**Hand-over note: benchtop dispensing robot**

The customer builds adhesive-dispensing equipment and sells it through dealers. Their users glue small housings and electronics by hand and cannot hold the bead's position. They want a benchtop three-axis robot that finds the part by camera, measures its height and lays the bead.

**Work**
- Camera and nozzle must both reach an area of 220 × 250 mm.
- Part and fixture are 20 to 160 mm tall and weigh up to 10 kg. Allow 5 kg of extra tooling at the valve.
- Speed is 500 mm/s in the plane and 250 mm/s vertically. The nozzle must repeat within 0.05 mm.
- Two shifts a day, in an indoor workshop where adhesive drips.

**Place**
- Bench 1500 × 750 mm, with a shelf 880 mm above it. Everything must fit, screen and keyboard included.
- 100 kg at most, which is the bench's rating.
- Operators swing the screen aside to load, and lean on the keyboard with up to 150 N.

**Connections**
- 220 V single phase, 800 W. Air at 0.5 MPa through 6 mm tube.
- 30 cc Luer-lock syringes, C-mount camera, 15 inch monitor with VESA 100 mount.
- 25-pin D-sub for line signals, 9-pin serial socket.

**Safety**
- Emergency stop to ISO 13850. The head must stay up when power goes. Dealers add the site's enclosure or light curtain.

**Business**
- 300 a year. Factory cost €7,000 each, with €40,000 at most for tooling.
- Dealers service it on the bench with hand tools and want few different spares.
- The customer has machining, sheet metal, welding, painting and assembly in house. Suppliers nearby do castings, mouldings, extrusions, rubber, springs, tubes, turned parts, plating, printed parts and circuit boards.

---

## What the work asks of the axes

Camera and nozzle cannot share a place. I set them 50 mm apart across the machine and 15 mm fore and aft. Strokes of 300 × 300 mm then leave 250 × 285 mm that both reach. The height sensor shares only 300 − 107 = 193 mm of width with the camera: the buyer must say if that is enough, or the sensor moves inward.

The lifting stroke is 190 mm. The nozzle runs from 9 to 199 mm above the table.

I plan 0.4 g in the plane: 500 mm/s is reached in 0.13 s, over 32 mm.

## Who moves: the work or the head

| Choice | Taken | Rejected | Why it loses |
|---|---|---|---|
| Fore-and-aft axis | table moves, about 16.5 kg loaded | whole bridge moves | about 30 kg to accelerate, and a wide bridge needs a drive on each side |
| Bridge | two columns | one column, cantilever | 15 kg at 414 mm bends the same column enough to drop the tool about 0.5 mm |
| Drive in the plane | ball screw, 10 mm lead | belt, 100 mm per turn | the same motor gives 2π × 0.64 / 0.1 = 40 N rated, a ninth of the screw's thrust, and turns at only 300 rpm |
| Frame | aluminium | cast iron, same sections | about 30 kg of frame becomes 80 kg, and the machine 130 kg |
| Lift motor | beside the screw, belt | in line | its top would stand 895 mm above the bench |

The moving table costs depth. It sweeps 611 mm between its buffers, which the 750 mm bench allows.

## One profile, used twice

The cost aim and the wish for few spares settle this. The Y bed and the bridge beam are cut from one extrusion, 118 mm wide. Both carry the same rails, screw, supports, motor and saddle.

Two 15 mm rails, 78 mm apart, stand on hollow legs, with the screw in the trough between them. Rail seats, trough floor and shoulders are milled in one set-up, so they agree with each other.

The loaded table sags the bed by 162 × 460³ / (48 × 69 000 × 1.43×10⁶) = 0.003 mm between its supports. The saddle's ears pass round a fixed cover, so drips miss the screw.

## Thrust against need

| Axis | Need | Rated / peak thrust | Speed at 3000 rpm |
|---|---|---|---|
| Y | 16.5 kg × 3.9 m/s² = 64 N | 362 / 1074 N | 500 mm/s |
| X | 15 kg × 3.9 m/s² = 59 N | 362 / 1074 N | 500 mm/s |
| Z | 8.5 kg × (9.8 + 2.5) m/s² = 105 N | 342 / 1015 N | 250 mm/s |

The margin covers friction and the turning parts. X and Y have 200 W servos. Z has 100 W and a 5 mm lead. Two angular-contact bearings hold each screw at its driven end, and the other end floats.

## Lifting under an 880 mm shelf

The Z motor lies behind its screw. Two 20-tooth pulleys and a 9 mm belt join them, which keeps the top at 798 mm. At peak torque the belt pulls 0.95 / 0.00955 = 99 N. The motor shifts in slots to tension it.

The motor contains the brake. The belt is therefore in the path that holds the head up.

## Ends of travel

Every end has two urethane buffers, 3 mm beyond the stroke on X and Y and 2 mm on Z. At full speed the loaded table brings about 4.4 J, turning parts included. I estimate 4 mm of squeeze, or 7 mm at peak thrust, with 8 mm free; to be tested.

The lower Z buffers meet with the nozzle still 7 mm above the bare table. They are 25 mm long, the gap ISO 13854 asks for a finger, but a runaway squeezes it to under 19 mm.

## Base and bridge

Two extruded side members, two milled cross members and two decks make the base. The columns bolt to its outside over T-slots. Dowels set the beam square to the bed. Under bed and beam one of the two dowels has a slot, which takes up their spacing.

The Z body's lower end clears the table by 433 − 252 = 181 mm. That fixes the column height of 422 mm.

## Head and syringe

Valve, light, camera, syringe and height sensor sit on one 12 mm slide plate. Brackets with slots set nozzle height and focus. A clear guard pulls off forward after two thumb screws are eased, and the syringe then unscrews.

## Screen and keyboard

A solid 25 mm steel arm on the right column carries a stand that turns a quarter outward. With 150 N at the keyboard's edge, 304 mm ahead of the pivot, the arm sees 46 N·m of twist, or 14 MPa. Swung outward, the same load bends the bar at its weld with 150 × 501 = 75 N·m, or 29 MPa. Its three 4 mm fillets see about 75 000 / 875 = 86 MPa. The stand's 4 mm plate sees 121 MPa.

## Leads, air and stopping

Leads from the base to the Z unit rise through the left column, run inside the beam and follow a chain. The chain's links bend 45° at 25 mm pitch. A shelf keeps the screened 4.5 mm leads in the outer lane, at 34.2 mm radius. That is 7.6 diameters; the chain cables need 7.5.

The emergency stop opens a safety relay. It gives the drives a quick stop and drops brake, valve and air at once. After 0.1 s it cuts the drives' torque and the contactor.

Air passes a filter-regulator, then one valve for the jet piston and a regulator with a second valve for the syringe.

## Pieces, materials, processes

| Pieces | Material | Process | What it asks of the shape |
|---|---|---|---|
| Side members, bed, beam, Z body, X cover | 6063-T6 | extruded, cut, milled | constant section, stock on milled seats |
| Columns, saddles, cross members, table, slide plate, Z carriage, housings, motor mounts, end caps and blocks, Z end plates, buffer bridges, swivel block, bezel, syringe holder, guard bars; nose, Z motor, head and camera brackets | 6061-T6 | milled | pockets with cutter radii |
| Decks | 6061-T6 | cut, drilled | flat plate |
| Column and Z covers, cheeks, Y end plates, keypad face, laser bracket, access plate, chain tray | 5052-H32 | laser, Z cover bent | flat or simple bends |
| Rear panel, front shell, cabinet, hoods, chain bracket, pulley guard | DC01 | laser, most bent, painted | 1 to 2 mm sheet |
| Floor, electrical tray | DX51D | laser | flat, bare zinc for earthing |
| Stand, arm, flange, keyboard tray, controller back | S355 | laser and bent; arm sawn and welded | 2 to 25 mm stock |
| Y cover, flags | stainless 304 | laser, cover bent | thin sheet |
| Arm pivot | 11SMnPb30 | turned, flats milled | round bar |
| Guard | PC | cut, bent hot | one U |
| Controller case | ABS | moulded | 1° draft, ribs tie bosses to walls |
| Two boards | FR4 | etched, placed | – |

Tooling is four extrusion dies and one mould. Both side members come from one die, turned end for end.

Rails, screws, bearing units, servos, drives, PC, camera, valve, chain and switchgear are bought.

## Build and service

1. Dowel the frame, fit the tray and mount the electrics on it.
2. Build Y on its bed and lower it onto its dowels.
3. Close the base, erect columns and beam, and build X.
4. Add Z unit, head, cabinet, controller and screen arm.
5. Wire, test earth and stop circuit, lay the decks, fit the table, calibrate camera to nozzle.

For service a deck tilts and slides out over the front with the table in place. The cabinet lifts off four loosened screws.

## Check

| Target | Verdict |
|---|---|
| 220 × 250 mm shared area | met for camera and nozzle: 250 × 285 mm; the height sensor's 193 mm of width is for the buyer to judge |
| Work 20 to 160 mm tall | reach met: nozzle down to 9 mm, or 16 mm with the buffers' spacers, 181 mm under the Z body; camera focus on the tallest work to be tested |
| 10 kg work, 5 kg tooling | met on thrust, table above; stiffness to be tested |
| 500 and 250 mm/s | met at rated motor speed |
| Repeat within 0.05 mm | to be tested |
| Two shifts, drips | chain and screw life to be tested |
| 1500 × 750 mm bench | met: about 1355 × 675 mm while the screen swings |
| 880 mm shelf | 798 mm as drawn, at nominal foot height; to be checked with the screw brake on |
| 100 kg | machine estimated at 80 kg, to be weighed; 95 kg with work and tooling, but about 110 kg while someone leans on the keyboard, which misses the bench's rating. Before release the machine must come down to 69 kg, screw brake included, which will cost money; where the 11 kg and the brake's own weight can come off without softening the frame is still to be worked out, and the model is still the 80 kg machine |
| 150 N on the keyboard | static strength met: 121 MPa against 355 MPa yield; weld fatigue to be worked out; the edge droops about 11 mm, which the buyer has yet to judge |
| 220 V, 800 W | to be tested: 500 W of motors and two part-loaded 150 W supplies, plus losses |
| Air, syringe, camera, monitor, sockets | met: 6 mm push-in inlet, 30 cc Luer lock, C-mount, 15 inch VESA 100, 25- and 9-pin D-sub |
| ISO 13850; head stays up | stop circuit to be tested, and its button needs a yellow background, not drawn yet; head to be tested with a sound belt, about 0.5 mm of drop estimated; missed when the belt breaks |
| €7,000, €40,000 tooling | not costed, to be done for 300 a year before release; the shared profile and drives and the single mould serve it |
| Hand tools, few spares | spares met: X and Y drives alike; reach to the screws under the Y bed to be tested |

A broken belt lets the head fall, which can injure the operator, and that I do not accept. Before release the Z screw needs a brake of its own, not yet drawn, that also grips when the belt breaks. The encoder sits on the motor's side of the belt and doesn't see the head fall. What trips the brake, the head's fall before it grips, and the brake's height within the 82 mm left under the shelf are still to be worked out.

Weak spots still open:
- The beam's open trough is soft in twist, so the nozzle's tilt must be worked out, and placement must be measured along the whole X stroke.
- In a runaway with full tooling the lower buffers leave the nozzle under 1 mm. Setting the head bracket lower in its slots uses that up. These buffers need 7 mm spacers, missing from the model, which also restore the finger gap; the lower limit sensor must move up as far, and the nozzle then works down to 16 mm.
- The slots beside the Z cover are open, which is one reason for the site's guarding. Without it the machine must not run.
- Some leads pass close to cut sheet edges, so all laser-cut sheet is deburred before it is bent or painted. Edge trim must be added where they can touch.

design.py (build123d, millimetres) builds the pieces and their assembly, and ends with product, the parts list, where each made piece names the folder of its shop programs. Its other words: bodies: what moves as one, the first standing still; joins: how the copies of a body hold; joints: a tree, each at 0 in the pose drawn; holds_by: the pair that keeps a setting, or hand, or load; stops: copies that meet at the end of a range; loops: pins that close a linkage; couples: gears, screws, belts and cables; cables: drawn only; order: each copy with the way it comes from, and how far; show: about six seconds of the product at work; limp: a chain's hinge; carries: the load of its use; yearly: how many are made in a year; spec: the ratings, loads, sizes and flows of such a product; drives: what moves each axis; tools: tool points with their payload; unit: two parts of one bought reducer or screw. Part 1 of 5:

FILE: design.py
"""Benchtop three-axis vision dispensing robot: moving table (Y), fixed bridge (X), lifting head (Z)."""
import math
from collections import defaultdict

from build123d import *


def grid(us, vs):
    return [(u, v) for u in us for v in vs]


def pair(half, middle=0):
    return (middle - half, middle + half)


def row(count, pitch, middle=0):
    return [middle + (k - (count - 1) / 2) * pitch for k in range(count)]


def shifted(points, du=0, dv=0):
    return [(u + du, v + dv) for u, v in points]


def diagonal(circle, middle=(0, 0)):
    """Four holes at 45 degrees on a bolt circle."""
    return grid(*(pair(circle / 2 * math.cos(math.radians(45)), m) for m in middle))


# ---- Fasteners and fits: ISO metric coarse threads, medium clearance holes
PITCH = {3: 0.5, 4: 0.7, 5: 0.8, 6: 1, 8: 1.25, 12: 1.75}
TAP_DRILL = {3: 2.5, 4: 3.3, 5: 4.2, 6: 5, 8: 6.8, 12: 10.2}
CLEAR = {3: 3.4, 4: 4.5, 5: 5.5, 6: 6.6, 8: 9, 12: 13}
CAP_HEAD = {3: 5.5, 4: 7, 5: 8.5, 6: 10, 8: 13}
BUTTON_HEAD = {3: 5.7, 4: 7.6, 5: 9.5, 6: 10.5}
COUNTERBORE = {3: 6.5, 4: 8, 5: 9.5, 6: 11}
KEY = {2.5: 2, 3: 2.5, 4: 3, 5: 4, 6: 5, 8: 6}
INSERT = {3: (4, 4), 4: (5, 6)}  # heat-set inserts: diameter and length
CLINCH = {3: (4.2, 6.3, 1.5), 4: (5.4, 7.9, 2)}  # self-clinching nuts: hole, body and its height
TIGHT, SLIP, LEAD_IN = -0.02, 0.03, 0.5
GAP = 0.6  # beside a cut or bent edge
SHEET = 1.5

# ---- Base. Its pieces measure height from the underside of the side members.
BASE_Z, BASE_H, BASE_HALF = 62, 136, 255
BASE_Y = (-250, 256)
SIDE_WALL, FLANGE_W, FLANGE_T, LEDGE_W, LEDGE_T = 20, 65, 12, 38, 10
T_SLOTS = (25.5, 121.5)
SIDE_VOID = (50, 97)
SIDE_WEBS = (42, 105)  # solid webs that take screws and dowels
FOOT_X, FOOT_Y, FOOT_D = 220, 230, 60
CROSS_T, CROSS_SCREW_X = 25, 200
CROSS_WINDOW = ((72, 200), (32, 108))
CROSS_DOWELS, CROSS_DOWEL_DEEP = grid([209.5], [7]), 8
DECK_T = 10
DECK_Z = BASE_H - DECK_T
DECK_MIDDLE = sum(BASE_Y) / 2
LEDGE_SCREWS = grid([226], row(3, 190, DECK_MIDDLE))
DECK_CROSS_X = 110
DECK_SEAL, DECK_GAP = 3, 2  # foam between deck and Y bed, free and squeezed
DECK_JACK = (226, -95)  # a deck screw run in here lifts the outer edge
PAN_HALF, PAN_SCREW_X = 208, 199
FLOOR_SCREWS = grid(pair(PAN_SCREW_X), row(3, 190))
TRAY_SCREWS = grid(pair(PAN_SCREW_X + 3), pair(80))
TRAY_T, TRAY_L = 2, 424
REAR_SCREWS = grid([BASE_HALF - 10], SIDE_WEBS)
NOSE_SCREWS = grid([BASE_HALF - 13], SIDE_WEBS)
SHELL = [(-250, 136), (-270, 136), (-318, 86), (-302, 44), (-302, 5), (-250, 5)]
SHELL_SCREWS = grid([BASE_HALF - 12], (-269, -284))
CHEEK, CHEEK_T = [(-250, 137), (-271, 137), (-320, 88), (-304, 44), (-304, 4), (-250, 0)], 2
CHEEK_BLIND, CHEEK_THROUGH = [(-255, 113), (-255, 32), (-293, 13)], [(-266, 129), (-308, 87)]
BUTTON_X, STOP_X, BUTTON_HOLE, STOP_HOLE = row(3, 50, 96), 196, 19.2, 22.3
ROCKER_X, ROCKER_HOLE, SOCKET_Z = 193, (28, 22), 26
DSUB = {25: (-176, 47, 41.3), 9: (-103, 25, 19.3)}  # place, screw pitch and width of the rear shell, IEC 60807
DSUB_H, DSUB_PLAY, DSUB_HOLE = 10.7, 0.75, 3.2
REAR_Z, ENTRY_X, FAN_X, INLET_X = 69, -150, 110, 172
ENTRY, ENTRY_WINDOW, ENTRY_SCREWS = (120, 58, 17), (86, 36, 3), grid(pair(51.5), pair(16))  # 16-pole connector cut-out, which passes the plugs
ENTRY_LEADS = {"mains": (6, -30, 0), "bus": (5, -10, 0), "card": (8.2, 10, 0), "serial": (4, 30, 0)}  # diameter and place
FAN_SCREWS, INLET_SCREWS = grid(pair(25), pair(25)), grid(pair(18), [0])

# ---- Electrics on the tray
DRIVE_X, DRIVE_Y = -141, {"z": -140, "x": 0, "y": 140}
DRIVE_SCREWS = [(61, -55), (61, 55)]
DRIVE_PLUGS = {"mains": -46, "motor": -20, "encoder": 6, "in": 30, "out": 50}
DRIVE_CONTROLS, DRIVE_EARTH, DRIVE_EARTH_H = {"stop": -18, "brake": -36}, (61, 10), 10
SUPPLY_AT, SUPPLY_SCREWS = (82, 118), [(-40, -85), (40, 85)]
FILTER_AT, FILTER_SCREWS = (170, 140), [(0, -38), (0, 38)]
DIN_AT, DIN_SCREWS = (122, -28), [(-62, 0), (62, 0)]
DIN_X = {"Terminal block": -35, "Safety relay": -3, "Contactor": 31.5}
EARTH_STUDS, LUG_R = grid(row(3, -18, 164), [200]), 4.5
DRIVE_STUDS, TERMINAL_STUD = shifted(grid([DRIVE_X], DRIVE_Y.values()), 69, 36), (46, -82)
FRAME_EARTH, SHELL_EARTH, REAR_EARTH = (213, 200), (150, -262), (190, 100)
IO_AT, IO_BOARD, IO_SCREWS = (118, -150), (140, 90), grid(pair(65), pair(40)) + grid([0], pair(26))
IO_SOCKETS = {"supply": (48, 36), "logic": (39, 36), "relay": (26, 36), "fan": (8, 36), "controller": (-12, 36), "head": (-42, 36),
              "x": (-62, 4), "y": (-62, -18), "card": (0, 16), "buttons": (42, -36), "user": (-8, -36), "brake": (-46, -36)}
BOARD_T, BOARD_HOLE, STANDOFF_H = 1.6, 3.2, 10

# ---- Columns. Their pieces measure from the inner face, the front face and the foot.
COLUMN_Y, COLUMN_T, COLUMN_W, COLUMN_H, COLUMN_COVER_T = 110, 37, 105, 422, 3
COLUMN_OUT = BASE_HALF + COLUMN_T + COLUMN_COVER_T
COLUMN_WEB, COLUMN_RIM = 13, 15
COLUMN_POCKETS = ((15, 236), (310, 393))
COLUMN_SCREWS, COLUMN_DOWELS = grid((27, 78), T_SLOTS), grid([52], SIDE_WEBS)
COLUMN_PORT, PORT_D = (72, 73), 25  # cable port
COLUMN_COVER_SCREWS = grid((7.5, 97.5), (8, 188, 348))
ARM_SCREWS, ARM_DOWELS = [(12, 290), (97, 290), (49, 258), (97, 258)], [(30, 290), (97, 274)]
CABINET_SCREWS = grid((7.5, 97.5), (128, 306))
CONTROLLER_SCREWS = grid([97.5], (380, 408))

# ---- X and Y modules: x along the screw toward the motor, z out from the back of the profile
TRAVEL, OVERRUN, LEAD = 300, 3, 10
PROFILE_HALF, TROUGH_HALF, FLOOR_H, SEAT_H, FIN_H, FIN_T = 59, 31, 10, 62, 81, 2
LEG_VOID, LEG_MIDDLE = ((36, 54), (10, 52)), 45
SHOULDER_H, SEAT_STOCK = 2, 0.5
SCREW_H = FLOOR_H + 25  # centre height of BK12 and BF12
SUPPORT_W = 60  # both supports and the motor mount lie against one milled shoulder
RAIL_Y, RAIL_L, RAIL_HOLES = 39, 426, row(7, 60)
RAIL_15 = dict(w=15, h=12.5, m=4, sink=5.3)
BLOCK_15 = dict(w=34, h=24, l=57, gap=4.5, holes=26, m=4, deep=6)
BLOCKS = grid(pair(30), pair(RAIL_Y))
# Two buffers meet the saddle at each end. 4.4 J at full speed and load squeeze them 4 mm, with peak thrust 7; metal meets after 8.
BUMPER_D, BUMPER_L, BUMPER_BASE, BUMPER_Y = 20, 18, 4, pair(11.5)
BUMPER_H, BRIDGE_H, BRIDGE_FOOT, BRIDGE_HEEL = 31, 42, (20, 10), 14  # from the rail seat, and from the middle of the block
FLOATING_X, FIXED_X, COUPLING_X, MOTOR_X = -267, 110, 150, 198
FLOATING_BOLTS, FIXED_BOLTS = grid([0], pair(23)), grid((11, 24), pair(23))
COLLAR_PROUD = 0.5  # a fixed support's collar keeps the lock nut clear of the housing
CIRCLIP_GROOVE = {6: 5.7, 10: 9.6}  # DIN 471
MOTOR_FLOOR, MOTOR_POCKET_X, MOUNT_L = 4, 143, 46
MOUNT_SCREWS = grid((-39, -24), pair(23))
MOTOR_60 = dict(pilot=50, circle=70, shaft=14)  # 60 mm servo flange
MOTOR_LEADS = {"motor": 6, "encoder": 5}  # diameters; these leads lie still
NUT_X, NUT_16 = -83, dict(d=16, body=28, l=32, flange=48, t=10, flats=40, circle=38, m=5)  # DIN 69051 nut
SADDLE_Z = SEAT_H + BLOCK_15["h"]
SADDLE_L, SADDLE_T, EAR, EAR_Y, EAR_TOP = 110, 12, 12, 72, 115
SADDLE_LAND = (BLOCK_15["w"] / 2 - RAIL_Y, 21)  # one edge is the datum for the master rail's blocks
BUMPER_X = TRAVEL / 2 + OVERRUN + SADDLE_L / 2 + BUMPER_L
HOUSING_SCREWS = grid((-46, -22), pair(12))
TABLE_SCREWS, Z_BODY_SCREWS = grid(pair(48), pair(EAR_Y)), grid(pair(21), pair(EAR_Y))
SADDLE_DOWELS = [(-33, -EAR_Y), (33, EAR_Y)]
FLAG_X, FLAG_L, FLAG_T, FLAG_Z, FLAG_HOLES = -64, 20, 1, 21, pair(5)
SENSOR_Y, SENSOR_EAR, SENSOR_OVER, HOME_BACK = 26, -9, FLAG_L / 2 + 1, 22
SENSOR_X = [FLAG_X - TRAVEL / 2 - SENSOR_OVER, FLAG_X + TRAVEL / 2 + SENSOR_OVER - HOME_BACK, FLAG_X + TRAVEL / 2 + SENSOR_OVER]
LEAD_H, LEAD_HOLE = FLOOR_H + 5, 7
COVER_TOP, COVER_LIP = 110, 10

# ---- Y axis
Y_ORIGIN, Y_POSE = (0, -16, 117), -66
BED_X, BED_LEGS_FROM, BED_FINS_FROM = (-273, 272), -253, -232
BED_LEAD_GAP, BED_DOWEL_H = (212, 240), 3.5
Y_COVER_W, Y_COVER_L, Y_COVER_T, END_BLOCK_T = 128, 508, 2, 12
END_BLOCK_X = pair((Y_COVER_L - END_BLOCK_T) / 2, -Y_ORIGIN[1])
Y_SLEEVE_L = END_BLOCK_X[1] - END_BLOCK_T / 2 - BUMPER_X
Y_COVER_SCREW, END_PLATE_SCREWS = 22, grid(pair(55), (26, 40))
TABLE_L, TABLE_W, TABLE_T = 305, 285, 20
TABLE_GRID = grid(row(7, 40), row(7, 40))  # M5 fixture grid

# ---- X axis
X_ORIGIN, X_POSE = (0, COLUMN_Y + COLUMN_W, BASE_Z + COLUMN_H + PROFILE_HALF), 15
BEAM_HALF, END_CAP_T, X_COVER_T, X_COVER_GROOVE = 290, 5, 3, 39
BEAM_TOP = X_ORIGIN[2] + PROFILE_HALF
X_COVER_SCREW = (283, 30)
BEAM_BOLT_X, BEAM_BOLTS, BEAM_DOWEL = 264, (17.5, 44.5), 31
DUCT_X, DUCT_H = 277, (15, 48)  # cable duct through column and beam
END_CAP_SCREWS = grid(pair(LEG_MIDDLE), (5, 57))
END_CAP_PORT, END_CAP_TAP = (-42, 25), (-17, 7.5)
ACCESS_H, ACCESS_SCREWS = (3, 65), grid((247, 272), [57])
CHAIN_PORT_AT, CHAIN_PORT = (-91, 23), (42, 26, 5.5)

# ---- Cable chain, 16 x 25 inside
LINK_PITCH, LINK_H, LINK_W, LINK_INSIDE, LINK_BEND = 25, 20, 34, (25, 16), 45
LINKS, LINKS_LYING = 16, 6
CHAIN_FOOT, CHAIN_SCREWS, CLAMP_SCREWS = 10.1, grid([24], pair(6)), grid([52], pair(6))
CHAIN_AT = (-30, 192, BEAM_TOP + SHEET + CHAIN_FOOT)
CHAIN_RISE = LINK_PITCH * sum(math.sin(math.radians(k * LINK_BEND)) for k in (1, 2, 3))
CHAIN_END = (CHAIN_AT[0] + (LINKS - 3 - 2 * LINKS_LYING) * LINK_PITCH, CHAIN_AT[1], CHAIN_AT[2] + CHAIN_RISE)
# A clip-in shelf in each link keeps the screened leads in the outer lane. Places run from the pins' line toward the inside of the loop
OUTER_LANE, LINK_SHELF, INNER_LANE = -4, (-1.5, -0.5), 3.5
# Each lead's diameter, its place across the chain, and its lane
LANES = {"encoder": (4.5, -6, OUTER_LANE), "head": (4.5, -1, OUTER_LANE), "camera": (4, 4, OUTER_LANE), "motor": (4.5, 9, OUTER_LANE),
         "earth": (2.5, -10, INNER_LANE), "valve": (3, 0.5, INNER_LANE), "jet air": (4, 4.5, INNER_LANE), "air": (4, 9, INNER_LANE)}

# ---- Z module: x up the screw from the lower end, y to the left, z forward from the back of the profile
Z_ORIGIN = (X_POSE, X_ORIGIN[1] - EAR_TOP, 433)
Z_LENGTH, Z_END_T, Z_HALF, Z_FIN_H, Z_FIN_T, Z_GROOVE = 365, 8, 52, 43, 4, 29
Z_COVER_W, Z_COVER_TOP, Z_COVER_R, Z_COVER_SCREW = 89, 68, 3, 18
Z_TRAVEL, Z_OVERRUN, Z_LEAD = 190, 2, 5
Z_UP = 7  # the part of the stroke above zero
Z_DOWN = Z_TRAVEL - Z_UP  # ends with the nozzle 9 mm over the bare table, so the buffers stop the head before it touches
Z_TROUGH_HALF, Z_FLOOR_H, Z_SEAT_H, Z_LEG_VOID = 27, 7, 32, ((31, 48), (7, 24))
Z_SCREW_H = Z_FLOOR_H + 17  # centre height of EK08 and EF08
Z_SUPPORT_W = 52  # both supports lie against one milled shoulder
Z_SADDLE_X = X_ORIGIN[2] - Z_ORIGIN[2]
Z_CARRIAGE_X, Z_CARRIAGE_L, Z_CARRIAGE_T, Z_EAR, Z_EAR_TOP = 247.5, 105, 12, 47.5, 71  # the slide plate passes over the cover's screw heads
RAIL_12 = dict(w=12, h=8, m=3, sink=4.5)
BLOCK_12 = dict(w=27, h=13, l=45, gap=3, holes=20, m=3, deep=3.5)
Z_RAIL_Y, Z_RAIL_L, Z_RAIL_HOLES, Z_BLOCK_SHIFT = 33.5, 295, row(12, 25), 8
Z_BLOCKS = grid(pair(23, Z_BLOCK_SHIFT), pair(Z_RAIL_Y))
Z_RAIL_X = Z_CARRIAGE_X + Z_BLOCK_SHIFT + Z_UP - Z_TRAVEL / 2
Z_BUMPER_L, Z_BUMPER_H = 25, 53  # the carriage stops ISO 13854's finger gap short of the lower end plate
Z_CARRIAGE_FOOT = Z_END_T + Z_BUMPER_L + Z_OVERRUN + Z_DOWN - Z_CARRIAGE_X
Z_SLEEVE_L = Z_LENGTH - Z_END_T - Z_BUMPER_L - Z_OVERRUN - Z_UP - Z_CARRIAGE_X - Z_CARRIAGE_L / 2
Z_CARRIAGE_Z = Z_SEAT_H + BLOCK_12["h"]
Z_CARRIAGE_RELIEF = Z_COVER_TOP - COVER_LIP - Z_CARRIAGE_Z
Z_FLOATING_X, Z_FIXED_X = 21, 297
Z_FLOATING_BOLTS, Z_FIXED_BOLTS, Z_BOLT_SEAT = grid([0], pair(19)), grid([11.5], pair(19)), -3
NUT_12 = dict(d=12, body=24, l=30, flange=40, t=8, flats=30, circle=32, m=4)
Z_HOUSING_X, Z_HOUSING_SCREWS = -5.5, grid(pair(9), pair(5))
Z_HOUSING_W = 31  # passes between the heads of the body's screws
Z_SENSOR_Y = -22
Z_SENSOR_X = [Z_CARRIAGE_X + Z_HOUSING_X + x for x in (-Z_DOWN - SENSOR_OVER, Z_UP + SENSOR_OVER - HOME_BACK, Z_UP + SENSOR_OVER)]
Z_SENSOR_TURN = (180, 0, 0)  # the lowest one's ear points up, clear of the body's screw
Z_SENSOR_SCREWS = [(x - SENSOR_EAR if turn else x + SENSOR_EAR, Z_SENSOR_Y) for x, turn in zip(Z_SENSOR_X, Z_SENSOR_TURN)]
Z_LEAD_PORT = (282, -20)
Z_LEAD_H, Z_LEG_PORT = Z_FLOOR_H + 5, (215, -sum(Z_LEG_VOID[0]) / 2)  # the lowest sensor's lead runs up the hollow leg into the hood
Z_END_SCREWS = grid(pair(Z_TROUGH_HALF + 2), [4.5]) + grid(pair(Z_RAIL_Y), [28.5])
PULLEY_X, PULLEY_TEETH, BELT_PITCH, BELT_TEETH, BELT_W, PULLEY_HUB = 331, 20, 3, 60, 9, 7  # HTD 3M
PULLEY_D = PULLEY_TEETH * BELT_PITCH / math.pi - 0.76
BELT_CENTRES = (BELT_TEETH - PULLEY_TEETH) * BELT_PITCH / 2
SHAFT_FLAT = 0.5  # under each pulley's two set screws
PULLEY_GUARD_T, PULLEY_GUARD_SCREWS = 1, grid([PULLEY_X + 8], pair(Z_RAIL_Y))
Z_MOTOR_X, Z_MOTOR_H, SHELF_T = 322, Z_SCREW_H - BELT_CENTRES, 8
MOTOR_40 = dict(pilot=30, circle=46, shaft=8)  # 40 mm servo flange
Z_MOTOR_FLANGE, Z_MOTOR_HOLES = 5, diagonal(MOTOR_40["circle"])[1:3]  # two plain holes
Z_BRACKET_SCREWS, Z_EARTH = grid((-13, 1), pair(40)), (-11, -28)
HOOD_X, HOOD_DEPTH = (195, Z_LENGTH), 70
HOOD_VENTS, HOOD_VENT = grid(row(6, 21, 285), [-35]), (54, 5, 27)
HOOD_SCREWS, HOOD_POSTS = grid([Z_MOTOR_X + SHELF_T / 2], pair(24)), grid([207], pair(20))
HOOD_INLET_AT, HOOD_INLET = (CHAIN_END[2] - Z_ORIGIN[2], -32), (20, 26, 3)
HOOD_OUTLET_AT, HOOD_OUTLET = (HOOD_INLET_AT[0], -23), (30, 42, 4)
# Each lead's diameter, and its place up and forward in the hood's outlet
HEAD_LEADS = {"light": (3, 10, 16), "valve": (3, -INNER_LANE, -3), "jet air": (4, -INNER_LANE, -9), "camera": (4, -OUTER_LANE, -9), "air": (4, -INNER_LANE, -15),
              "laser": (3, 10, 11)}
DISTRIBUTOR_AT, DISTRIBUTOR_SCREWS = (276, -38), grid(pair(20), [0])

# ---- Head: from the middle of the slide plate's lower front edge
SLIDE_W, SLIDE_H, SLIDE_T = 132, 283, 12
HEAD_ORIGIN = (X_POSE, Z_ORIGIN[1] - Z_EAR_TOP - SLIDE_T, 450)
SLIDE_SCREWS = grid(pair(53), row(3, 40, 228))
SLIDE_PORT, SLIDE_LEADS = ((37, 55), (104, 145), 5.5), grid([51], row(5, 7, 124))
GUARD_DEPTH, GUARD_H, GUARD_T, GUARD_VENTS = 68, 157, 2, row(5, 10.5, 127)
BAR_T, BAR_W, BAR_SCREWS, GUARD_SCREWS = 7, 14, (30, 127), (72, 147)
BAR_X = SLIDE_W / 2 - GUARD_T - BAR_T / 2
GUARD_STUD = (4, GUARD_T + 0.5)  # shoulder of the lower screws
CAMERA_AT, CAMERA_W, CAMERA_H = (-27, -34, 99), 29, 42
CAMERA_SCREWS, CAMERA_SLOTS = grid([0], (10, 32)), grid([-47], (108, 144))
LIGHT_AT, LIGHT, LIGHT_SCREWS = (-21.5, 3), (69, 50, 33), grid(pair(24), [17])
HEAD_BRACKET_T, HEAD_SLOTS = 9, grid((-47, -4), [62])
VALVE_X, VALVE_SCREWS, NOZZLE = 23, grid([0], (25, 65)), (-49, -6)
VALVE_COVER_SCREWS = grid((-48, -15), [55])
VALVE_LEAD, VALVE_AIR, VALVE_PORT_Z = (0, -16), (-3, -26), 86
SYRINGE_AT, SYRINGE_D = (44, -38, 14), 25
LUER = dict(tip=4, thread=7.8, pitch=2.5, collar=10.4, deep=10, grip=7.9)  # ISO 80369-7 Luer lock; its taper is drawn straight
HOLDER_Z, HOLDER_HALF, HOLDER_BORE, HOLDER_SCREWS = 93, 19, SYRINGE_D + 1, pair(6)
LASER_Y, LASER, LASER_SINK, LASER_BRACKET_T = -42, (20, 48, 57), 3.4, 4
LASER_SCREWS, LASER_BRACKET_SCREWS = [(-17, 8), (17, 49)], grid([SLIDE_T / 2], (12, 46))

# ---- Dispense controller: from the middle of its front
CONTROLLER_AT, CASE, CASE_WALL, CASE_BACK_T = (-384, 112, 513), (176, 56, 170), 3, 3
BEZEL, BEZEL_WINDOW, BEZEL_CHAMFER, FACE = (134, 136, 6), (111, 109), 2.5, (115, 113)
BEZEL_SCREWS = grid(pair(59.5), pair(60.5))
DISPLAY_AT, DISPLAY, LAMP_AT, KEY_W = (0, 16), (77, 59), (-35, -23), 9
KEYS = [(0, -22), (0, -34), (0, -46), (-15, -34), (15, -34), (29, -24), (29, -44)]
DISPLAY_PINS = pair(35)
KEYPAD_Y, KEYPAD_BOARD, KEYPAD_SCREWS = 12, (124, 116), grid(pair(55), pair(40))
KEYPAD_SOCKETS = {"supply": (36, 52), "regulator": (-36, 52), "solenoid": (-16, 52), "jet air": (-3, 52), "valve": (12, 52)}
CASE_DRAFT, CASE_WINDOW, CASE_SCREWS = 1, (94, 104, 4), grid(pair(76), pair(73))
CASE_SPACER, CASE_PORT, AIR_PORT = 35, (40, 64), (2, 48)
AIR_X, AIR_SCREWS = {"Pressure regulator": -50, "Solenoid valve": -10, "Jet air valve": 34}, grid([0], (-58, 8))
AIR_SET_AT, AIR_SET_W, AIR_SET_SCREWS = (-40, 35), 36, grid(pair(12), [0])

# ---- Side cabinet: from the middle of its inner wall
CABINET_AT, CABINET = (-COLUMN_OUT, 165, 240), (100, 220, 280)
POWER_BUTTON = (-52, 80)
CABINET_LIP, CABINET_HOOD_SCREWS = 18, grid([-11], row(3, 85))
PC_AT, PC_W = (23, 40), 170  # Mini-ITX
PC_SCREWS = [(PC_W / 2 - back, up - PC_W / 2) for up, back in ((6.35, 10.16), (163.83, 33.02), (6.35, 165.1), (163.83, 165.1))]
PC_WINDOW = (pair(44.45 / 2, -30), pair(158.75 / 2, PC_AT[1] + 8.25))  # ATX I/O aperture
PC_SUPPLY_AT, PC_SUPPLY_SCREWS = (-40, -96), grid(pair(15), pair(36))  # Flex ATX
CARD_AT, CARD_SCREWS = (-52, -45), grid(pair(30), [0])
CARD_SLOT = 7  # from the middle of its bracket to the card
CABINET_EARTH = (-12, -92)
KEYHOLE_D, KEYHOLE_DROP = 12, 12  # the cabinet lifts off its loosened screws

# ---- Monitor arm: from the pivot's axis on top of the arm
PIVOT_AT, ARM_W = (500, 134.5, 335), 25
ARM_FLANGE, ARM_FLANGE_Y = (8, COLUMN_W, 53), COLUMN_Y + COLUMN_W / 2
ARM_WIDE_SEAT = 6.3  # one dowel locates the flange; the other's seat takes up their spacing after welding
ARM_FROM = COLUMN_OUT + ARM_FLANGE[0] - PIVOT_AT[0]
SWIVEL, PIVOT_D, ARM_MITRE = (60, 31, 32), 10, 17
STAND_W, STAND_T, STAND_LEG, MONITOR_LEAN = 142, 4, 190, 13
STAND_FACE = -SWIVEL[1] / 2 - STAND_T
STAND_KNEE, STAND_NECK, STAND_FOOT = -7, 53, (-260, -108)
STAND_SCREWS = grid(pair(9), (7, 25))
MONITOR, MONITOR_HUMP, MONITOR_UP = (367, 29, 281), (317, 42, 180), 120
VESA = grid(pair(50), pair(50))  # VESA 100
KEYBOARD_TRAY_W, KEYBOARD_TRAY_T, KEYBOARD_TRAY_Y, KEYBOARD_TRAY_Z = 436, 2, (-314, -119), -116
KEYBOARD_STUDS = grid(pair(50), (-245, -140))
KEYBOARD, KEYBOARD_Y = (320, 120, 11), -202


# ======== Features. A face is named by the way it looks ("+Z") and its coordinate; points give the other two coordinates.
FACING = {"+X": Rot(0, 90, 0), "-X": Rot(0, -90, 0), "+Y": Rot(-90, 0, 0), "-Y": Rot(90, 0, 0), "+Z": Rot(0, 0, 0), "-Z": Rot(180, 0, 0)}
CUT = Mode.SUBTRACT
ABOVE, BELOW = (Align.CENTER, Align.CENTER, Align.MIN), (Align.CENTER, Align.CENTER, Align.MAX)


def spots(side, at, points=((0, 0),)):
    k = "XYZ".index(side[1])
    return [Pos(*p[:k], at, *p[k:]) * FACING[side] for p in points]


def both_sides(points):
    return [(side * u, v) for side in (-1, 1) for u, v in points]


def around(centres, points):
    return [p for centre in centres for p in shifted(points, *centre)]


def span(size):
    """A (from, to) pair, or a width about zero."""
    return sorted(size) if isinstance(size, tuple) else pair(size / 2)


def block(x, y, z, mode=Mode.ADD):
    spans = [span(s) for s in (x, y, z)]
    with Locations(tuple(s[0] for s in spans)):
        Box(*(b - a for a, b in spans), align=Align.MIN, mode=mode)


def panel(u, v, r=0, points=((0, 0),)):
    """Sketch of rectangles with corner radius r."""
    (u0, u1), (v0, v1) = span(u), span(v)
    with BuildSketch() as sketch:
        with Locations(*shifted(points, (u0 + u1) / 2, (v0 + v1) / 2)):
            RectangleRounded(u1 - u0, v1 - v0, r) if r else Rectangle(u1 - u0, v1 - v0)
    return sketch.sketch


def slots(points, length, width, angle=0):
    with BuildSketch() as sketch:
        with Locations(*points):
            SlotOverall(length, width, rotation=angle)
    return sketch.sketch


def outline(points, r=0):
    turn = sum(a[0] * b[1] - b[0] * a[1] for a, b in zip(points, points[1:] + points[:1]))
    with BuildSketch() as sketch:
        Polygon(*(points if turn > 0 else points[::-1]), align=None)
        if r:
            fillet(sketch.vertices(), r)
    return sketch.sketch


def symmetric(half):
    """A whole outline from its right half."""
    return half + [(-u, v) for u, v in half[::-1]]


def d_shape(width, height, r=2):
    """Outline of a D-sub shell, whose sides lean by 10 degrees."""
    lean = math.radians(10)
    top = width / 2 - r + r / math.cos(lean) + r * math.tan(lean)
    return outline(symmetric([(top - height * math.tan(lean), -height / 2), (top, height / 2)]), r)


def beside(points, t):
    """The line that runs t to the left of a line of points."""
    line = [Vector(*p) for p in points]
    left = [Vector(0, 0, 1).cross(b - a).normalized() for a, b in zip(line, line[1:])]
    return [tuple(p + (m + n) * (t / (1 + m.dot(n))))[:2] for p, m, n in zip(line, left[:1] + left, left + left[-1:])]


def bent(points, t=SHEET, r=None):
    """Section of a bent sheet: the points follow one face, the metal lies to their left; r is the inside radius."""
    other = beside(points, t)
    with BuildSketch() as sketch:
        Polygon(*points, *other[::-1], align=None)
        for a, b, c, inner in zip(points, points[1:], points[2:], other[1:]):
            turns_left = (Vector(*b) - Vector(*a)).cross(Vector(*c) - Vector(*b)).Z > 0
            for corner, outside in ((b, turns_left), (inner, not turns_left)):
                fillet(sketch.vertices().sort_by_distance((*corner, 0))[0], (r or t) + t * outside)
    return sketch.sketch


def along(axis, size, sketch, mode=Mode.ADD):
    """Extrudes a sketch along an axis; the sketch's coordinates are the other two."""
    start, end = span(size)
    plane = {"X": Plane.YZ.offset(start), "Y": Plane.XZ.offset(-end), "Z": Plane.XY.offset(start)}[axis]
    extrude(plane * sketch, end - start, dir=plane.z_dir, mode=mode)


def boss(side, at, d, height, points=((0, 0),)):
    with Locations(*spots(side, at, points)):
        Cylinder(d / 2, height, align=ABOVE)


def hexagon(side, at, flats, height, mode=Mode.ADD):
    with BuildSketch() as sketch:
        RegularPolygon(flats / 2, 6, major_radius=False)
    extrude(spots(side, at)[0] * sketch.sketch, height, mode=mode)


def drilled(side, at, d, depth, points=((0, 0),)):
    with Locations(*spots(side, at, points)):
        Cylinder(d / 2, depth, align=BELOW, mode=CUT)


def coned(side, at, d, mouth, points):
    with Locations(*spots(side, at, points)):
        Cone(d / 2, mouth / 2, (mouth - d) / 2, align=BELOW, mode=CUT)


def seat(side, at, d, depth, points=((0, 0),)):
    """A reamed or bored hole with its lead-in."""
    drilled(side, at, d, depth, points)
    coned(side, at, d, d + 2 * LEAD_IN, points)


def tapped(side, at, m, depth, points):
    """A blind thread; its core hole goes three pitches deeper. Through threads are drilled() at the major diameter."""
    drilled(side, at, m, depth, points)
    drilled(side, at, TAP_DRILL[m], depth + 3 * PITCH[m], points)


def dowelled(side, at, d, depth, points, fit=TIGHT):
    """A blind seat for a dowel, with room for the reamer's chips."""
    seat(side, at, d + fit, depth, points)
    drilled(side, at, d - 0.2, depth + 1.5, points)


def counterbored(side, at, m, through, points, sink=None):
    drilled(side, at, CLEAR[m], through, points)
    drilled(side, at, COUNTERBORE[m], sink or m + 0.5, points)


def countersunk(side, at, m, through, points):
    drilled(side, at, CLEAR[m], through, points)
    coned(side, at, CLEAR[m], 2.24 * m, points)


def block_holes(size):
    return grid(pair(size["holes"] / 2), pair(size["holes"] / 2))


# ======== Base
def side_section():
    """The right side member's extrusion, with two 8 mm T-slots."""
    x, inner = BASE_HALF, BASE_HALF - SIDE_WALL
    with BuildSketch() as section:
        add(outline([(x, 0), (x, BASE_H), (inner, BASE_H), (inner, DECK_Z), (x - LEDGE_W, DECK_Z), (x - LEDGE_W, DECK_Z - LEDGE_T),
                     (inner, DECK_Z - LEDGE_T), (inner, FLANGE_T), (x - FLANGE_W, FLANGE_T), (x - FLANGE_W, 0)]))
        add(panel((inner + 4, x - 4), SIDE_VOID, 2), mode=CUT)
        add(panel((-14, 0), 8.2, 0, grid([x], T_SLOTS)), mode=CUT)
        add(panel((-10, -3), 16, 0, grid([x], T_SLOTS)), mode=CUT)
    return section.sketch


def make_right_side_member():
    with BuildPart() as part:
        along("Y", BASE_Y, side_section())
        drilled("-Z", 0, CLEAR[12], FLANGE_T, grid([FOOT_X], pair(FOOT_Y)))
        counterbored("-Z", 0, 6, FLANGE_T, grid([CROSS_SCREW_X], pair(FOOT_Y)))
        seat("-Z", 0, 4 + SLIP, FLANGE_T, around(grid([0], pair(FOOT_Y)), CROSS_DOWELS))
        drilled("-Z", 0, 4, FLANGE_T, [p for p in FLOOR_SCREWS + TRAY_SCREWS if p[0] > 0] + [FRAME_EARTH])
        drilled("+Z", DECK_Z, 6, LEDGE_T, LEDGE_SCREWS)
        tapped("-Y", BASE_Y[0], 5, 12, NOSE_SCREWS)
        tapped("+Y", BASE_Y[1], 4, 10, REAR_SCREWS)
        dowelled("+X", BASE_HALF, 6, 8, shifted(COLUMN_DOWELS, COLUMN_Y))
        drilled("+X", BASE_HALF, PORT_D, SIDE_WALL, shifted([COLUMN_PORT], COLUMN_Y))
    return part.part


def make_left_side_member():
    with BuildPart() as part:
        mirror(make_right_side_member(), Plane.YZ)
    return part.part


def make_cross_member():
    """A cradle for the Y bed that also carries the deck"""
    end, shoulder, bed = BASE_HALF - SIDE_WALL - GAP, BASE_HALF - LEDGE_W - 7, Y_ORIGIN[2] - BASE_Z
    with BuildPart() as part:
        block(2 * end, CROSS_T, (FLANGE_T, DECK_Z))
        along("Y", CROSS_T, panel(2 * PROFILE_HALF + 14, (bed, BASE_H), 6.5), CUT)
        for side in (-1, 1):
            along("Y", CROSS_T, panel((side * shoulder, side * BASE_HALF), (DECK_Z - LEDGE_T - 1, BASE_H), 6.5), CUT)
            along("Y", CROSS_T, panel(tuple(side * x for x in CROSS_WINDOW[0]), CROSS_WINDOW[1], 8), CUT)
        tapped("-Z", FLANGE_T, 12, 26, grid(pair(FOOT_X), [0]))
        tapped("-Z", FLANGE_T, 6, 13, grid(pair(CROSS_SCREW_X), [0]))
        dowelled("-Z", FLANGE_T, 4, CROSS_DOWEL_DEEP, both_sides(CROSS_DOWELS))
        dowelled("+Z", bed, 6, 14 - BED_DOWEL_H, [(0, 0)])
        counterbored("-Z", FLANGE_T, 6, bed - FLANGE_T, grid(pair(LEG_MIDDLE), [0]), 17)
        drilled("+Z", DECK_Z, 6, DECK_Z - CROSS_WINDOW[1][1], grid(pair(DECK_CROSS_X), [DECK_MIDDLE]))
    return part.part


DECK_SCREWS = shifted(LEDGE_SCREWS, 0, -DECK_MIDDLE) + grid([DECK_CROSS_X], pair(FOOT_Y))
DECK_L = BASE_Y[1] - BASE_Y[0] - 2 * GAP


def make_deck():
    with BuildPart() as part:
        block((PROFILE_HALF + DECK_GAP, BASE_HALF - SIDE_WALL - GAP), DECK_L, (0, DECK_T))
        countersunk("+Z", DECK_T, 6, DECK_T, DECK_SCREWS)
        drilled("+Z", DECK_T, 6, DECK_T, [DECK_JACK])
    return part.part


def make_deck_seal():
    with BuildPart() as part:
        block((-DECK_SEAL, 0), DECK_L, (0, DECK_T))
    return part.part


def make_floor():
    with BuildPart() as part:
        along("Z", (-SHEET, 0), panel(2 * PAN_HALF, BASE_Y, 3))
        drilled("+Z", 0, CLEAR[4], SHEET, FLOOR_SCREWS)
        along("Z", (-SHEET, 0), slots(grid(row(20, 12, -60), [-175]), 60, 4, 90), CUT)  # air inlet
    return part.part


TRAY_NUTS = around(grid([DRIVE_X], DRIVE_Y.values()), DRIVE_SCREWS) + shifted(SUPPLY_SCREWS, *SUPPLY_AT) + shifted(FILTER_SCREWS, *FILTER_AT) + shifted(DIN_SCREWS, *DIN_AT)
TRAY_STUDS = [*EARTH_STUDS, *DRIVE_STUDS, TERMINAL_STUD]


def make_electrical_tray():
    with BuildPart() as part:
        along("Z", (-TRAY_T, 0), panel(2 * PAN_HALF, TRAY_L, 3))
        drilled("+Z", 0, CLEAR[4], TRAY_T, TRAY_SCREWS)
        drilled("+Z", 0, CLINCH[4][0], TRAY_T, TRAY_NUTS)
        drilled("+Z", 0, 4, TRAY_T, TRAY_STUDS)
        drilled("+Z", 0, CLINCH[3][0], TRAY_T, shifted(IO_SCREWS, *IO_AT))
        along("Z", (-TRAY_T, 0), panel(70, 90, 8, grid([DRIVE_X], DRIVE_Y.values())), CUT)
        along("Z", (-TRAY_T, 0), panel(86, 110, 8, grid([-20], DRIVE_Y.values())), CUT)
    return part.part


def make_rear_panel():
    with BuildPart() as part:
        along("Y", (0, SHEET), panel(2 * BASE_HALF, (0, BASE_H), 2))
        drilled("-Y", 0, CLEAR[4], SHEET, both_sides(REAR_SCREWS) + shifted(FAN_SCREWS, FAN_X, REAR_Z))
        along("Y", (0, SHEET), panel(*ENTRY_WINDOW, [(ENTRY_X, REAR_Z)]), CUT)
        drilled("-Y", 0, CLEAR[4], SHEET, shifted(ENTRY_SCREWS, ENTRY_X, REAR_Z))
        along("Y", (0, SHEET), slots(grid([FAN_X], row(6, 7, REAR_Z)), 50, 4), CUT)
        along("Y", (0, SHEET), panel(27.5, 32, 2, [(INLET_X, REAR_Z)]), CUT)  # IEC 60320 C14 with fuse drawer
        drilled("-Y", 0, CLEAR[3], SHEET, shifted(INLET_SCREWS, INLET_X, REAR_Z))
        drilled("-Y", 0, 4, SHEET, [REAR_EARTH])
    return part.part


SLOPE = Pos(0, *((a + b) / 2 for a, b in zip(SHELL[1], SHELL[2]))) * Rot(math.degrees(math.atan2(SHELL[1][1] - SHELL[2][1], SHELL[1][0] - SHELL[2][0])), 0, 0)
APRON = Pos(0, SHELL[3][0], SOCKET_Z) * FACING["-Y"]


def make_front_shell():
    with BuildPart() as part:
        along("X", 2 * (BASE_HALF - GAP), bent(SHELL))
        with BuildSketch(Plane(SLOPE)):
            with Locations(*grid(BUTTON_X, [0])):
                Circle(BUTTON_HOLE / 2)
            with Locations((STOP_X, 0)):
                Circle(STOP_HOLE / 2)
        extrude(amount=-SHEET, mode=CUT)
        with BuildSketch(Plane(APRON)):
            with Locations((ROCKER_X, 0)):
                Rectangle(*ROCKER_HOLE)
            for x, pitch, width in DSUB.values():
                with Locations((x, 0)):
                    add(d_shape(width + 2 * DSUB_PLAY, DSUB_H + 2 * DSUB_PLAY))
                with Locations(*grid(pair(pitch / 2, x), [0])):
                    Circle(DSUB_HOLE / 2)
        extrude(amount=-SHEET, mode=CUT)
        drilled("-Z", SHELL[-1][1], CLEAR[4], SHEET, both_sides(SHELL_SCREWS))
        along("Z", (BASE_H - SHEET, BASE_H), panel(2 * RAIL_Y + 24, pair(4.5, BASE_Y[0]), 1), CUT)  # clears the Y end block
        drilled("-Z", SHELL[-1][1], 4, SHEET, [SHELL_EARTH])
    return part.part


def make_right_nose_bracket():
    """Carries the front shell and a cheek"""
    bottom = SHELL[-1][1] + SHEET
    inside = [(y, z if z > bottom + 1 else bottom) for y, z in beside(SHELL, SHEET + GAP)]
    with BuildPart() as part:
        along("X", (-SIDE_WALL, 0), outline(inside, 2.5))
        along("X", (-SIDE_WALL, -6), panel((-340, BASE_Y[0] - 11), (bottom + 12, BASE_H + 20), 6.5), CUT)
        drilled("+Y", BASE_Y[0], CLEAR[5], 11, shifted(NOSE_SCREWS, -BASE_HALF))
        drilled("-Z", bottom, 4, 12, shifted(SHELL_SCREWS, -BASE_HALF))
        tapped("+X", 0, 3, 8, CHEEK_BLIND)
        drilled("+X", 0, 3, 6, CHEEK_THROUGH)
    return part.part


def make_left_nose_bracket():
    with BuildPart() as part:
        mirror(make_right_nose_bracket(), Plane.YZ)
    return part.part


def make_cheek():
    with BuildPart() as part:
        along("X", CHEEK_T, outline(CHEEK, 1.5))
        drilled("+X", CHEEK_T / 2, CLEAR[3], CHEEK_T, CHEEK_BLIND + CHEEK_THROUGH)
    return part.part


# ======== Bridge
def plain_column():
    bolts = [(BEAM_BOLT_X - BASE_HALF, COLUMN_W - h) for h in BEAM_BOLTS]
    with BuildPart() as part:
        block((0, COLUMN_T), (0, COLUMN_W), (0, COLUMN_H))
        for pocket in COLUMN_POCKETS:
            along("X", (COLUMN_WEB, COLUMN_T), panel((COLUMN_RIM, COLUMN_W - COLUMN_RIM), pocket, 8.5), CUT)
        block((DUCT_X - BASE_HALF, COLUMN_T), tuple(COLUMN_W - h for h in DUCT_H), (COLUMN_PORT[1], COLUMN_H), CUT)
        drilled("-X", 0, CLEAR[8], COLUMN_WEB, COLUMN_SCREWS)
        seat("-X", 0, 6 + SLIP, COLUMN_WEB, COLUMN_DOWELS)
        drilled("-X", 0, PORT_D, COLUMN_WEB, [COLUMN_PORT])
        tapped("+X", COLUMN_T, 3, 7, COLUMN_COVER_SCREWS)
        tapped("+Z", COLUMN_H, 8, 18, bolts)
        dowelled("+Z", COLUMN_H, 6, 10, [(BEAM_BOLT_X - BASE_HALF, COLUMN_W - BEAM_DOWEL)])
    return part.part


def make_right_column():
    with BuildPart() as part:
        add(plain_column())
        tapped("+X", COLUMN_T, 6, 16, ARM_SCREWS)
        dowelled("+X", COLUMN_T, 6, 10, ARM_DOWELS)
    return part.part


def make_left_column():
    with BuildPart() as part:
        mirror(plain_column(), Plane.YZ)
        tapped("-X", -COLUMN_T, 6, 14, CABINET_SCREWS)
        tapped("-X", -COLUMN_T, 5, 13, CONTROLLER_SCREWS)
    return part.part


def plain_column_cover():
    with BuildPart() as part:
        block((0, COLUMN_COVER_T), (0, COLUMN_W), (0, COLUMN_H - GAP))
        countersunk("+X", COLUMN_COVER_T, 3, COLUMN_COVER_T, COLUMN_COVER_SCREWS)
    return part.part


def make_right_column_cover():
    with BuildPart() as part:
        add(plain_column_cover())
        drilled("-X", 0, CLEAR[6], COLUMN_COVER_T, ARM_SCREWS + ARM_DOWELS)
    return part.part


def make_left_column_cover():
    with BuildPart() as part:
        mirror(plain_column_cover(), Plane.YZ)
        drilled("+X", 0, CLEAR[6], COLUMN_COVER_T, CABINET_SCREWS)
        drilled("+X", 0, CLEAR[5], COLUMN_COVER_T, CONTROLLER_SCREWS)
    return part.part

# ======== X and Y modules
def module_section(stock=0):
    """The extrusion of Y bed and beam. Rail seats, floor and their shoulders are milled in one set-up from the stock left on them."""
    shoulder = RAIL_Y + RAIL_15["w"] / 2 - stock
    with BuildSketch() as section:
        add(outline(symmetric([(PROFILE_HALF, 0), (PROFILE_HALF, FIN_H), (PROFILE_HALF - FIN_T, FIN_H), (PROFILE_HALF - FIN_T, SEAT_H + SHOULDER_H),
                               (shoulder, SEAT_H + SHOULDER_H), (shoulder, SEAT_H + stock), (TROUGH_HALF, SEAT_H + stock), (TROUGH_HALF, FLOOR_H + stock)])))
        add(panel((-TROUGH_HALF, stock - SUPPORT_W / 2), (0, FLOOR_H + SHOULDER_H)))
        for side in (-1, 1):
            add(panel(tuple(side * y for y in LEG_VOID[0]), LEG_VOID[1], 0.5), mode=CUT)
    return section.sketch


def module_features(ends):
    along("X", ends, module_section())
    along("Z", (MOTOR_FLOOR, FLOOR_H), panel((MOTOR_POCKET_X, ends[1] + 20), (-SUPPORT_W / 2, TROUGH_HALF - 0.5), 8.5), CUT)
    drilled("+Z", SEAT_H, 4, SEAT_H - LEG_VOID[1][1], grid(RAIL_HOLES, pair(RAIL_Y)))
    drilled("-Z", 0, 6, FLOOR_H, shifted(FLOATING_BOLTS, FLOATING_X) + shifted(FIXED_BOLTS, FIXED_X))
    drilled("-Z", 0, CLEAR[5], MOTOR_FLOOR, shifted(MOUNT_SCREWS, MOTOR_X))
    drilled("-Z", 0, 3, FLOOR_H, shifted(grid(SENSOR_X, [SENSOR_Y]), SENSOR_EAR))
    drilled("+Y", PROFILE_HALF, LEAD_HOLE, PROFILE_HALF - TROUGH_HALF, grid(SENSOR_X, [LEAD_H]))


BRIDGE_SCREWS, HEEL_SCREWS = (grid([x], pair(RAIL_Y)) for x in (0, -BRIDGE_HEEL))
BRIDGE_X = BUMPER_X + END_BLOCK_T / 2


def make_y_bed():
    front, rear = pair(FOOT_Y, -Y_ORIGIN[1])
    with BuildPart() as part:
        module_features(BED_X)
        block((BED_X[0], BED_LEGS_FROM), 2 * PROFILE_HALF, (FLOOR_H + SHOULDER_H, FIN_H), CUT)
        block((BED_X[0], BED_FINS_FROM), 2 * PROFILE_HALF, (SEAT_H + SHOULDER_H, FIN_H), CUT)
        block(BED_LEAD_GAP, (0, PROFILE_HALF), (SEAT_H + SHOULDER_H, FIN_H), CUT)
        drilled("+Z", SEAT_H, 4, SEAT_H - LEG_VOID[1][1], around(grid(END_BLOCK_X, [0]), BRIDGE_SCREWS + HEEL_SCREWS))
        drilled("-Z", 0, 6, FLOOR_H, grid((front, rear), pair(LEG_MIDDLE)))
        seat("-Z", 0, 6 + SLIP, FLOOR_H, [(front, 0)])
        along("Z", (0, MOTOR_FLOOR), slots([(rear, 0)], 8, 6 + SLIP), CUT)  # takes up the cross members' spacing
    return part.part


CHAIN_TAPS = [(-CHAIN_AT[0] - x, X_ORIGIN[1] - CHAIN_AT[1] - y) for x, y in CHAIN_SCREWS + CLAMP_SCREWS]


def make_beam():
    wall, bolts = PROFILE_HALF - LEG_VOID[0][1], grid(pair(BEAM_BOLT_X), BEAM_BOLTS)
    with BuildPart() as part:
        module_features(pair(BEAM_HALF))
        drilled("+Z", SEAT_H, 4, SEAT_H - LEG_VOID[1][1], both_sides(shifted(BRIDGE_SCREWS + HEEL_SCREWS, -BRIDGE_X)))
        drilled("+Y", PROFILE_HALF, CLEAR[8], wall, bolts)
        drilled("-Y", -PROFILE_HALF, 14, 2 * PROFILE_HALF - wall - 1, bolts)  # ways for the bolts and their driver
        seat("+Y", PROFILE_HALF, 6 + SLIP, wall, [(BEAM_BOLT_X, BEAM_DOWEL)])
        along("Y", (PROFILE_HALF - wall, PROFILE_HALF), slots([(-BEAM_BOLT_X, BEAM_DOWEL)], 8, 6 + SLIP), CUT)  # takes up the columns' spacing
        along("Y", (0, PROFILE_HALF), panel((DUCT_X, BEAM_HALF + 20), DUCT_H, 5.5), CUT)
        along("Y", (-PROFILE_HALF, -SUPPORT_W / 2), panel((BEAM_BOLT_X - 11, BEAM_HALF + 20), pair(22, BEAM_DOWEL), 5.5), CUT)
        tapped("+X", BEAM_HALF, 4, 9, END_CAP_SCREWS)
        tapped("-X", -BEAM_HALF, 4, 9, END_CAP_SCREWS)
        along("Y", (-PROFILE_HALF, wall - PROFILE_HALF), panel(*CHAIN_PORT, [CHAIN_PORT_AT]), CUT)
        drilled("-Y", -PROFILE_HALF, 4, wall, CHAIN_TAPS)
        tapped("-Y", -PROFILE_HALF, 4, 8, both_sides(ACCESS_SCREWS))
    return part.part


def beam_lid(length, holes):
    with BuildPart() as part:
        along("Y", (-SHEET, 0), panel(length, ACCESS_H, 3))
        drilled("+Y", 0, CLEAR[4], SHEET, holes)
    return part.part


def make_access_plate():
    """Closes the bolt ways on the right of the beam"""
    return beam_lid((GAP - BEAM_HALF, -240), both_sides(ACCESS_SCREWS)[:2])


def make_chain_tray():
    """The chain lies on it over the whole stroke; it also closes the bolt ways on the left"""
    return beam_lid((-34, BEAM_HALF - GAP), ACCESS_SCREWS + CHAIN_TAPS)


def make_right_end_cap():
    post = BEAM_HALF - X_COVER_SCREW[0]
    with BuildPart() as part:
        along("X", (0, END_CAP_T), panel(2 * PROFILE_HALF - 0.4, (0, COVER_TOP), 2))
        along("X", (-2 * post, 0), panel(16, (SADDLE_Z, COVER_TOP - X_COVER_T), 2, grid(pair(X_COVER_SCREW[1]), [0])))
        tapped("+Z", COVER_TOP - X_COVER_T, 4, 9, grid([-post], pair(X_COVER_SCREW[1])))
        countersunk("+X", END_CAP_T, 4, END_CAP_T, END_CAP_SCREWS)
    return part.part


def make_left_end_cap():
    with BuildPart() as part:
        add(make_right_end_cap())
        drilled("-X", 0, 22, END_CAP_T, [END_CAP_PORT])
        drilled("-X", 0, 5, END_CAP_T, [END_CAP_TAP])
    return part.part


def x_cover_section():
    with BuildSketch() as section:
        add(panel(2 * PROFILE_HALF - 0.4, (-COVER_LIP, 0)))
        fillet(section.vertices().group_by(Axis.Y)[-1], 2)
        add(panel(2 * (PROFILE_HALF - X_COVER_T), (-2 * COVER_LIP, -X_COVER_T), 1), mode=CUT)
        add(panel(2.5, 2.4, 0.5, [(X_COVER_GROOVE, 0)]), mode=CUT)
    return section.sketch


def make_x_cover():
    with BuildPart() as part:
        along("X", 2 * BEAM_HALF - 1, x_cover_section())
        drilled("+Z", 0, CLEAR[4], X_COVER_T, grid(*map(pair, X_COVER_SCREW)))
    return part.part


def make_saddle():
    """Its ears pass round the fixed cover, and carry the table or the Z body."""
    top = EAR_TOP - SADDLE_Z
    with BuildPart() as part:
        block(SADDLE_L, 2 * EAR_Y + EAR, (0, top))
        block(SADDLE_L, SADDLE_LAND, (-SHOULDER_H, 0))
        block(SADDLE_L, 2 * EAR_Y - EAR, (SADDLE_T, top), CUT)
        counterbored("+Z", SADDLE_T, 4, SADDLE_T, around(BLOCKS, block_holes(BLOCK_15)))
        counterbored("+Z", SADDLE_T, 5, SADDLE_T + SHOULDER_H, HOUSING_SCREWS)
        tapped("+Z", top, 6, 14, TABLE_SCREWS)
        tapped("+Z", top, 5, 11, Z_BODY_SCREWS)
        dowelled("+Z", top, 4, 7, SADDLE_DOWELS)
    return part.part


def flag_pad(length, root, face, height):
    """A pad for the sensor flag on a nut housing's side, with the cutter's radius at its foot."""
    block(length, (root, face), pair(11, height))
    along("X", length, panel((root, 3 * root), 30, 6.5, grid([0], pair(19.5, height))), CUT)


def make_nut_housing():
    barrel, top = (NUT_X, NUT_X + NUT_16["l"]), SADDLE_Z - SHOULDER_H - SCREW_H
    with BuildPart() as part:
        block(barrel, NUT_16["flats"], (-22, top - 6))
        block((1 - SADDLE_L / 2, -12), NUT_16["flats"], (top - 28, top))
        flag_pad(barrel, NUT_16["flats"] / 2, SENSOR_Y - FLAG_T / 2, FLOOR_H + FLAG_Z - SCREW_H)
        seat("-X", NUT_X, NUT_16["body"], NUT_16["l"])
        tapped("-X", NUT_X, 5, 12, diagonal(NUT_16["circle"]))
        tapped("+Z", top, 5, 13, HOUSING_SCREWS)
        tapped("+Y", SENSOR_Y - FLAG_T / 2, 3, 6, shifted(grid(FLAG_HOLES, [FLOOR_H + FLAG_Z - SCREW_H]), FLAG_X))
    return part.part


def make_motor_mount():
    """Open on top, for the coupling's clamp screws"""
    half = SCREW_H - MOTOR_FLOOR
    with BuildPart() as part:
        block((-MOUNT_L, 0), SUPPORT_W, 2 * half)
        drilled("+X", 0, 36, MOUNT_L)
        block((-MOUNT_L, -14), 36, (0, half), CUT)
        seat("+X", 0, MOTOR_60["pilot"], 4)
        tapped("+X", 0, 5, 11, diagonal(MOTOR_60["circle"]))
        tapped("-Z", -half, 5, 10, MOUNT_SCREWS)
    return part.part


def make_flag():
    """Passes through the slotted sensors"""
    with BuildPart() as part:
        along("Y", FLAG_T, panel(FLAG_L, (6 - FLAG_Z, 5), 1))
        drilled("+Y", FLAG_T / 2, CLEAR[3], FLAG_T, grid(FLAG_HOLES, [0]))
    return part.part


END_BLOCK_H, END_BLOCK_GRIP = COVER_TOP - Y_COVER_T - SEAT_H, 22
BRIDGE_HALF, BRIDGE_ARCH = RAIL_Y + 7, 18


def bridge_features(height):
    """A block that spans the trough and takes two buffers; a heel behind each leg keeps it from tipping"""
    block((-BRIDGE_FOOT[0], 0), 2 * BRIDGE_HALF, (0, BRIDGE_FOOT[1]))
    along("X", 2 * BRIDGE_FOOT[0], panel(2 * TROUGH_HALF, (-10, BRIDGE_ARCH), 4.5), CUT)
    counterbored("+Z", height, 4, height, BRIDGE_SCREWS, height - END_BLOCK_GRIP)
    drilled("+Z", BRIDGE_FOOT[1], CLEAR[4], BRIDGE_FOOT[1], HEEL_SCREWS)
    drilled("+X", END_BLOCK_T / 2, 5, END_BLOCK_T, grid(BUMPER_Y, [BUMPER_H]))


def make_buffer_bridge():
    with BuildPart() as part:
        block(END_BLOCK_T, 2 * BRIDGE_HALF, (0, BRIDGE_H))
        bridge_features(BRIDGE_H)
    return part.part


def make_y_end_block():
    deck, half = FIN_H - SEAT_H + GAP, Y_COVER_W / 2 - Y_COVER_T - GAP
    with BuildPart() as part:
        along("X", END_BLOCK_T, panel(2 * half, (0, END_BLOCK_H), 2))
        along("X", END_BLOCK_T, panel(40, (-10, deck), 4.5, grid(pair(BRIDGE_HALF + 20), [0])), CUT)
        bridge_features(END_BLOCK_H)
        tapped("+Z", END_BLOCK_H, 4, 10, grid([0], pair(Y_COVER_SCREW)))
        drilled("+X", END_BLOCK_T / 2, 3, END_BLOCK_T, END_PLATE_SCREWS)
    return part.part


def make_y_end_plate():
    with BuildPart() as part:
        along("X", (0, SHEET), panel(Y_COVER_W, (FIN_H - SEAT_H + GAP, COVER_TOP - SEAT_H), 2))
        drilled("-X", 0, CLEAR[3], SHEET, END_PLATE_SCREWS)
    return part.part


def channel(width, depth):
    """The outside of a U that opens toward -v."""
    return [(width / 2, -depth), (width / 2, 0), (-width / 2, 0), (-width / 2, -depth)]


def make_y_cover():
    with BuildPart() as part:
        along("X", Y_COVER_L, bent(channel(Y_COVER_W, COVER_LIP), Y_COVER_T))
        drilled("+Z", 0, CLEAR[4], Y_COVER_T, grid(pair((Y_COVER_L - END_BLOCK_T) / 2), pair(Y_COVER_SCREW)))
    return part.part


def make_table():
    with BuildPart() as part:
        block(TABLE_L, TABLE_W, (0, TABLE_T))
        tapped("+Z", TABLE_T, 5, 10, TABLE_GRID)
        counterbored("+Z", TABLE_T, 6, TABLE_T, TABLE_SCREWS)
        dowelled("-Z", 0, 4, 7, SADDLE_DOWELS, SLIP)
    return part.part


# ======== Z module
def z_section(stock=0):
    shoulder, top = Z_RAIL_Y + RAIL_12["w"] / 2 - stock, Z_SEAT_H + SHOULDER_H
    with BuildSketch() as section:
        add(outline(symmetric([(Z_HALF, 0), (Z_HALF, Z_FIN_H), (Z_HALF - Z_FIN_T, Z_FIN_H), (Z_HALF - Z_FIN_T, top), (shoulder, top), (shoulder, Z_SEAT_H + stock),
                               (Z_TROUGH_HALF, Z_SEAT_H + stock), (Z_TROUGH_HALF, Z_FLOOR_H + stock), (13, Z_FLOOR_H + stock), (13, Z_FLOOR_H - 1), (8, 3)])))
        add(panel((Z_SUPPORT_W / 2 - stock, Z_TROUGH_HALF), (0, Z_FLOOR_H + SHOULDER_H)))
        for side in (-1, 1):
            add(panel(tuple(side * y for y in Z_LEG_VOID[0]), Z_LEG_VOID[1], 0.5), mode=CUT)
        add(panel(3, 4, 0.5, grid(pair(Z_HALF), [Z_GROOVE])), mode=CUT)
    return section.sketch


def on_z_body(points):
    """Holes of the X saddle, as the Z body sees them."""
    return [(Z_SADDLE_X - y, x) for x, y in points]
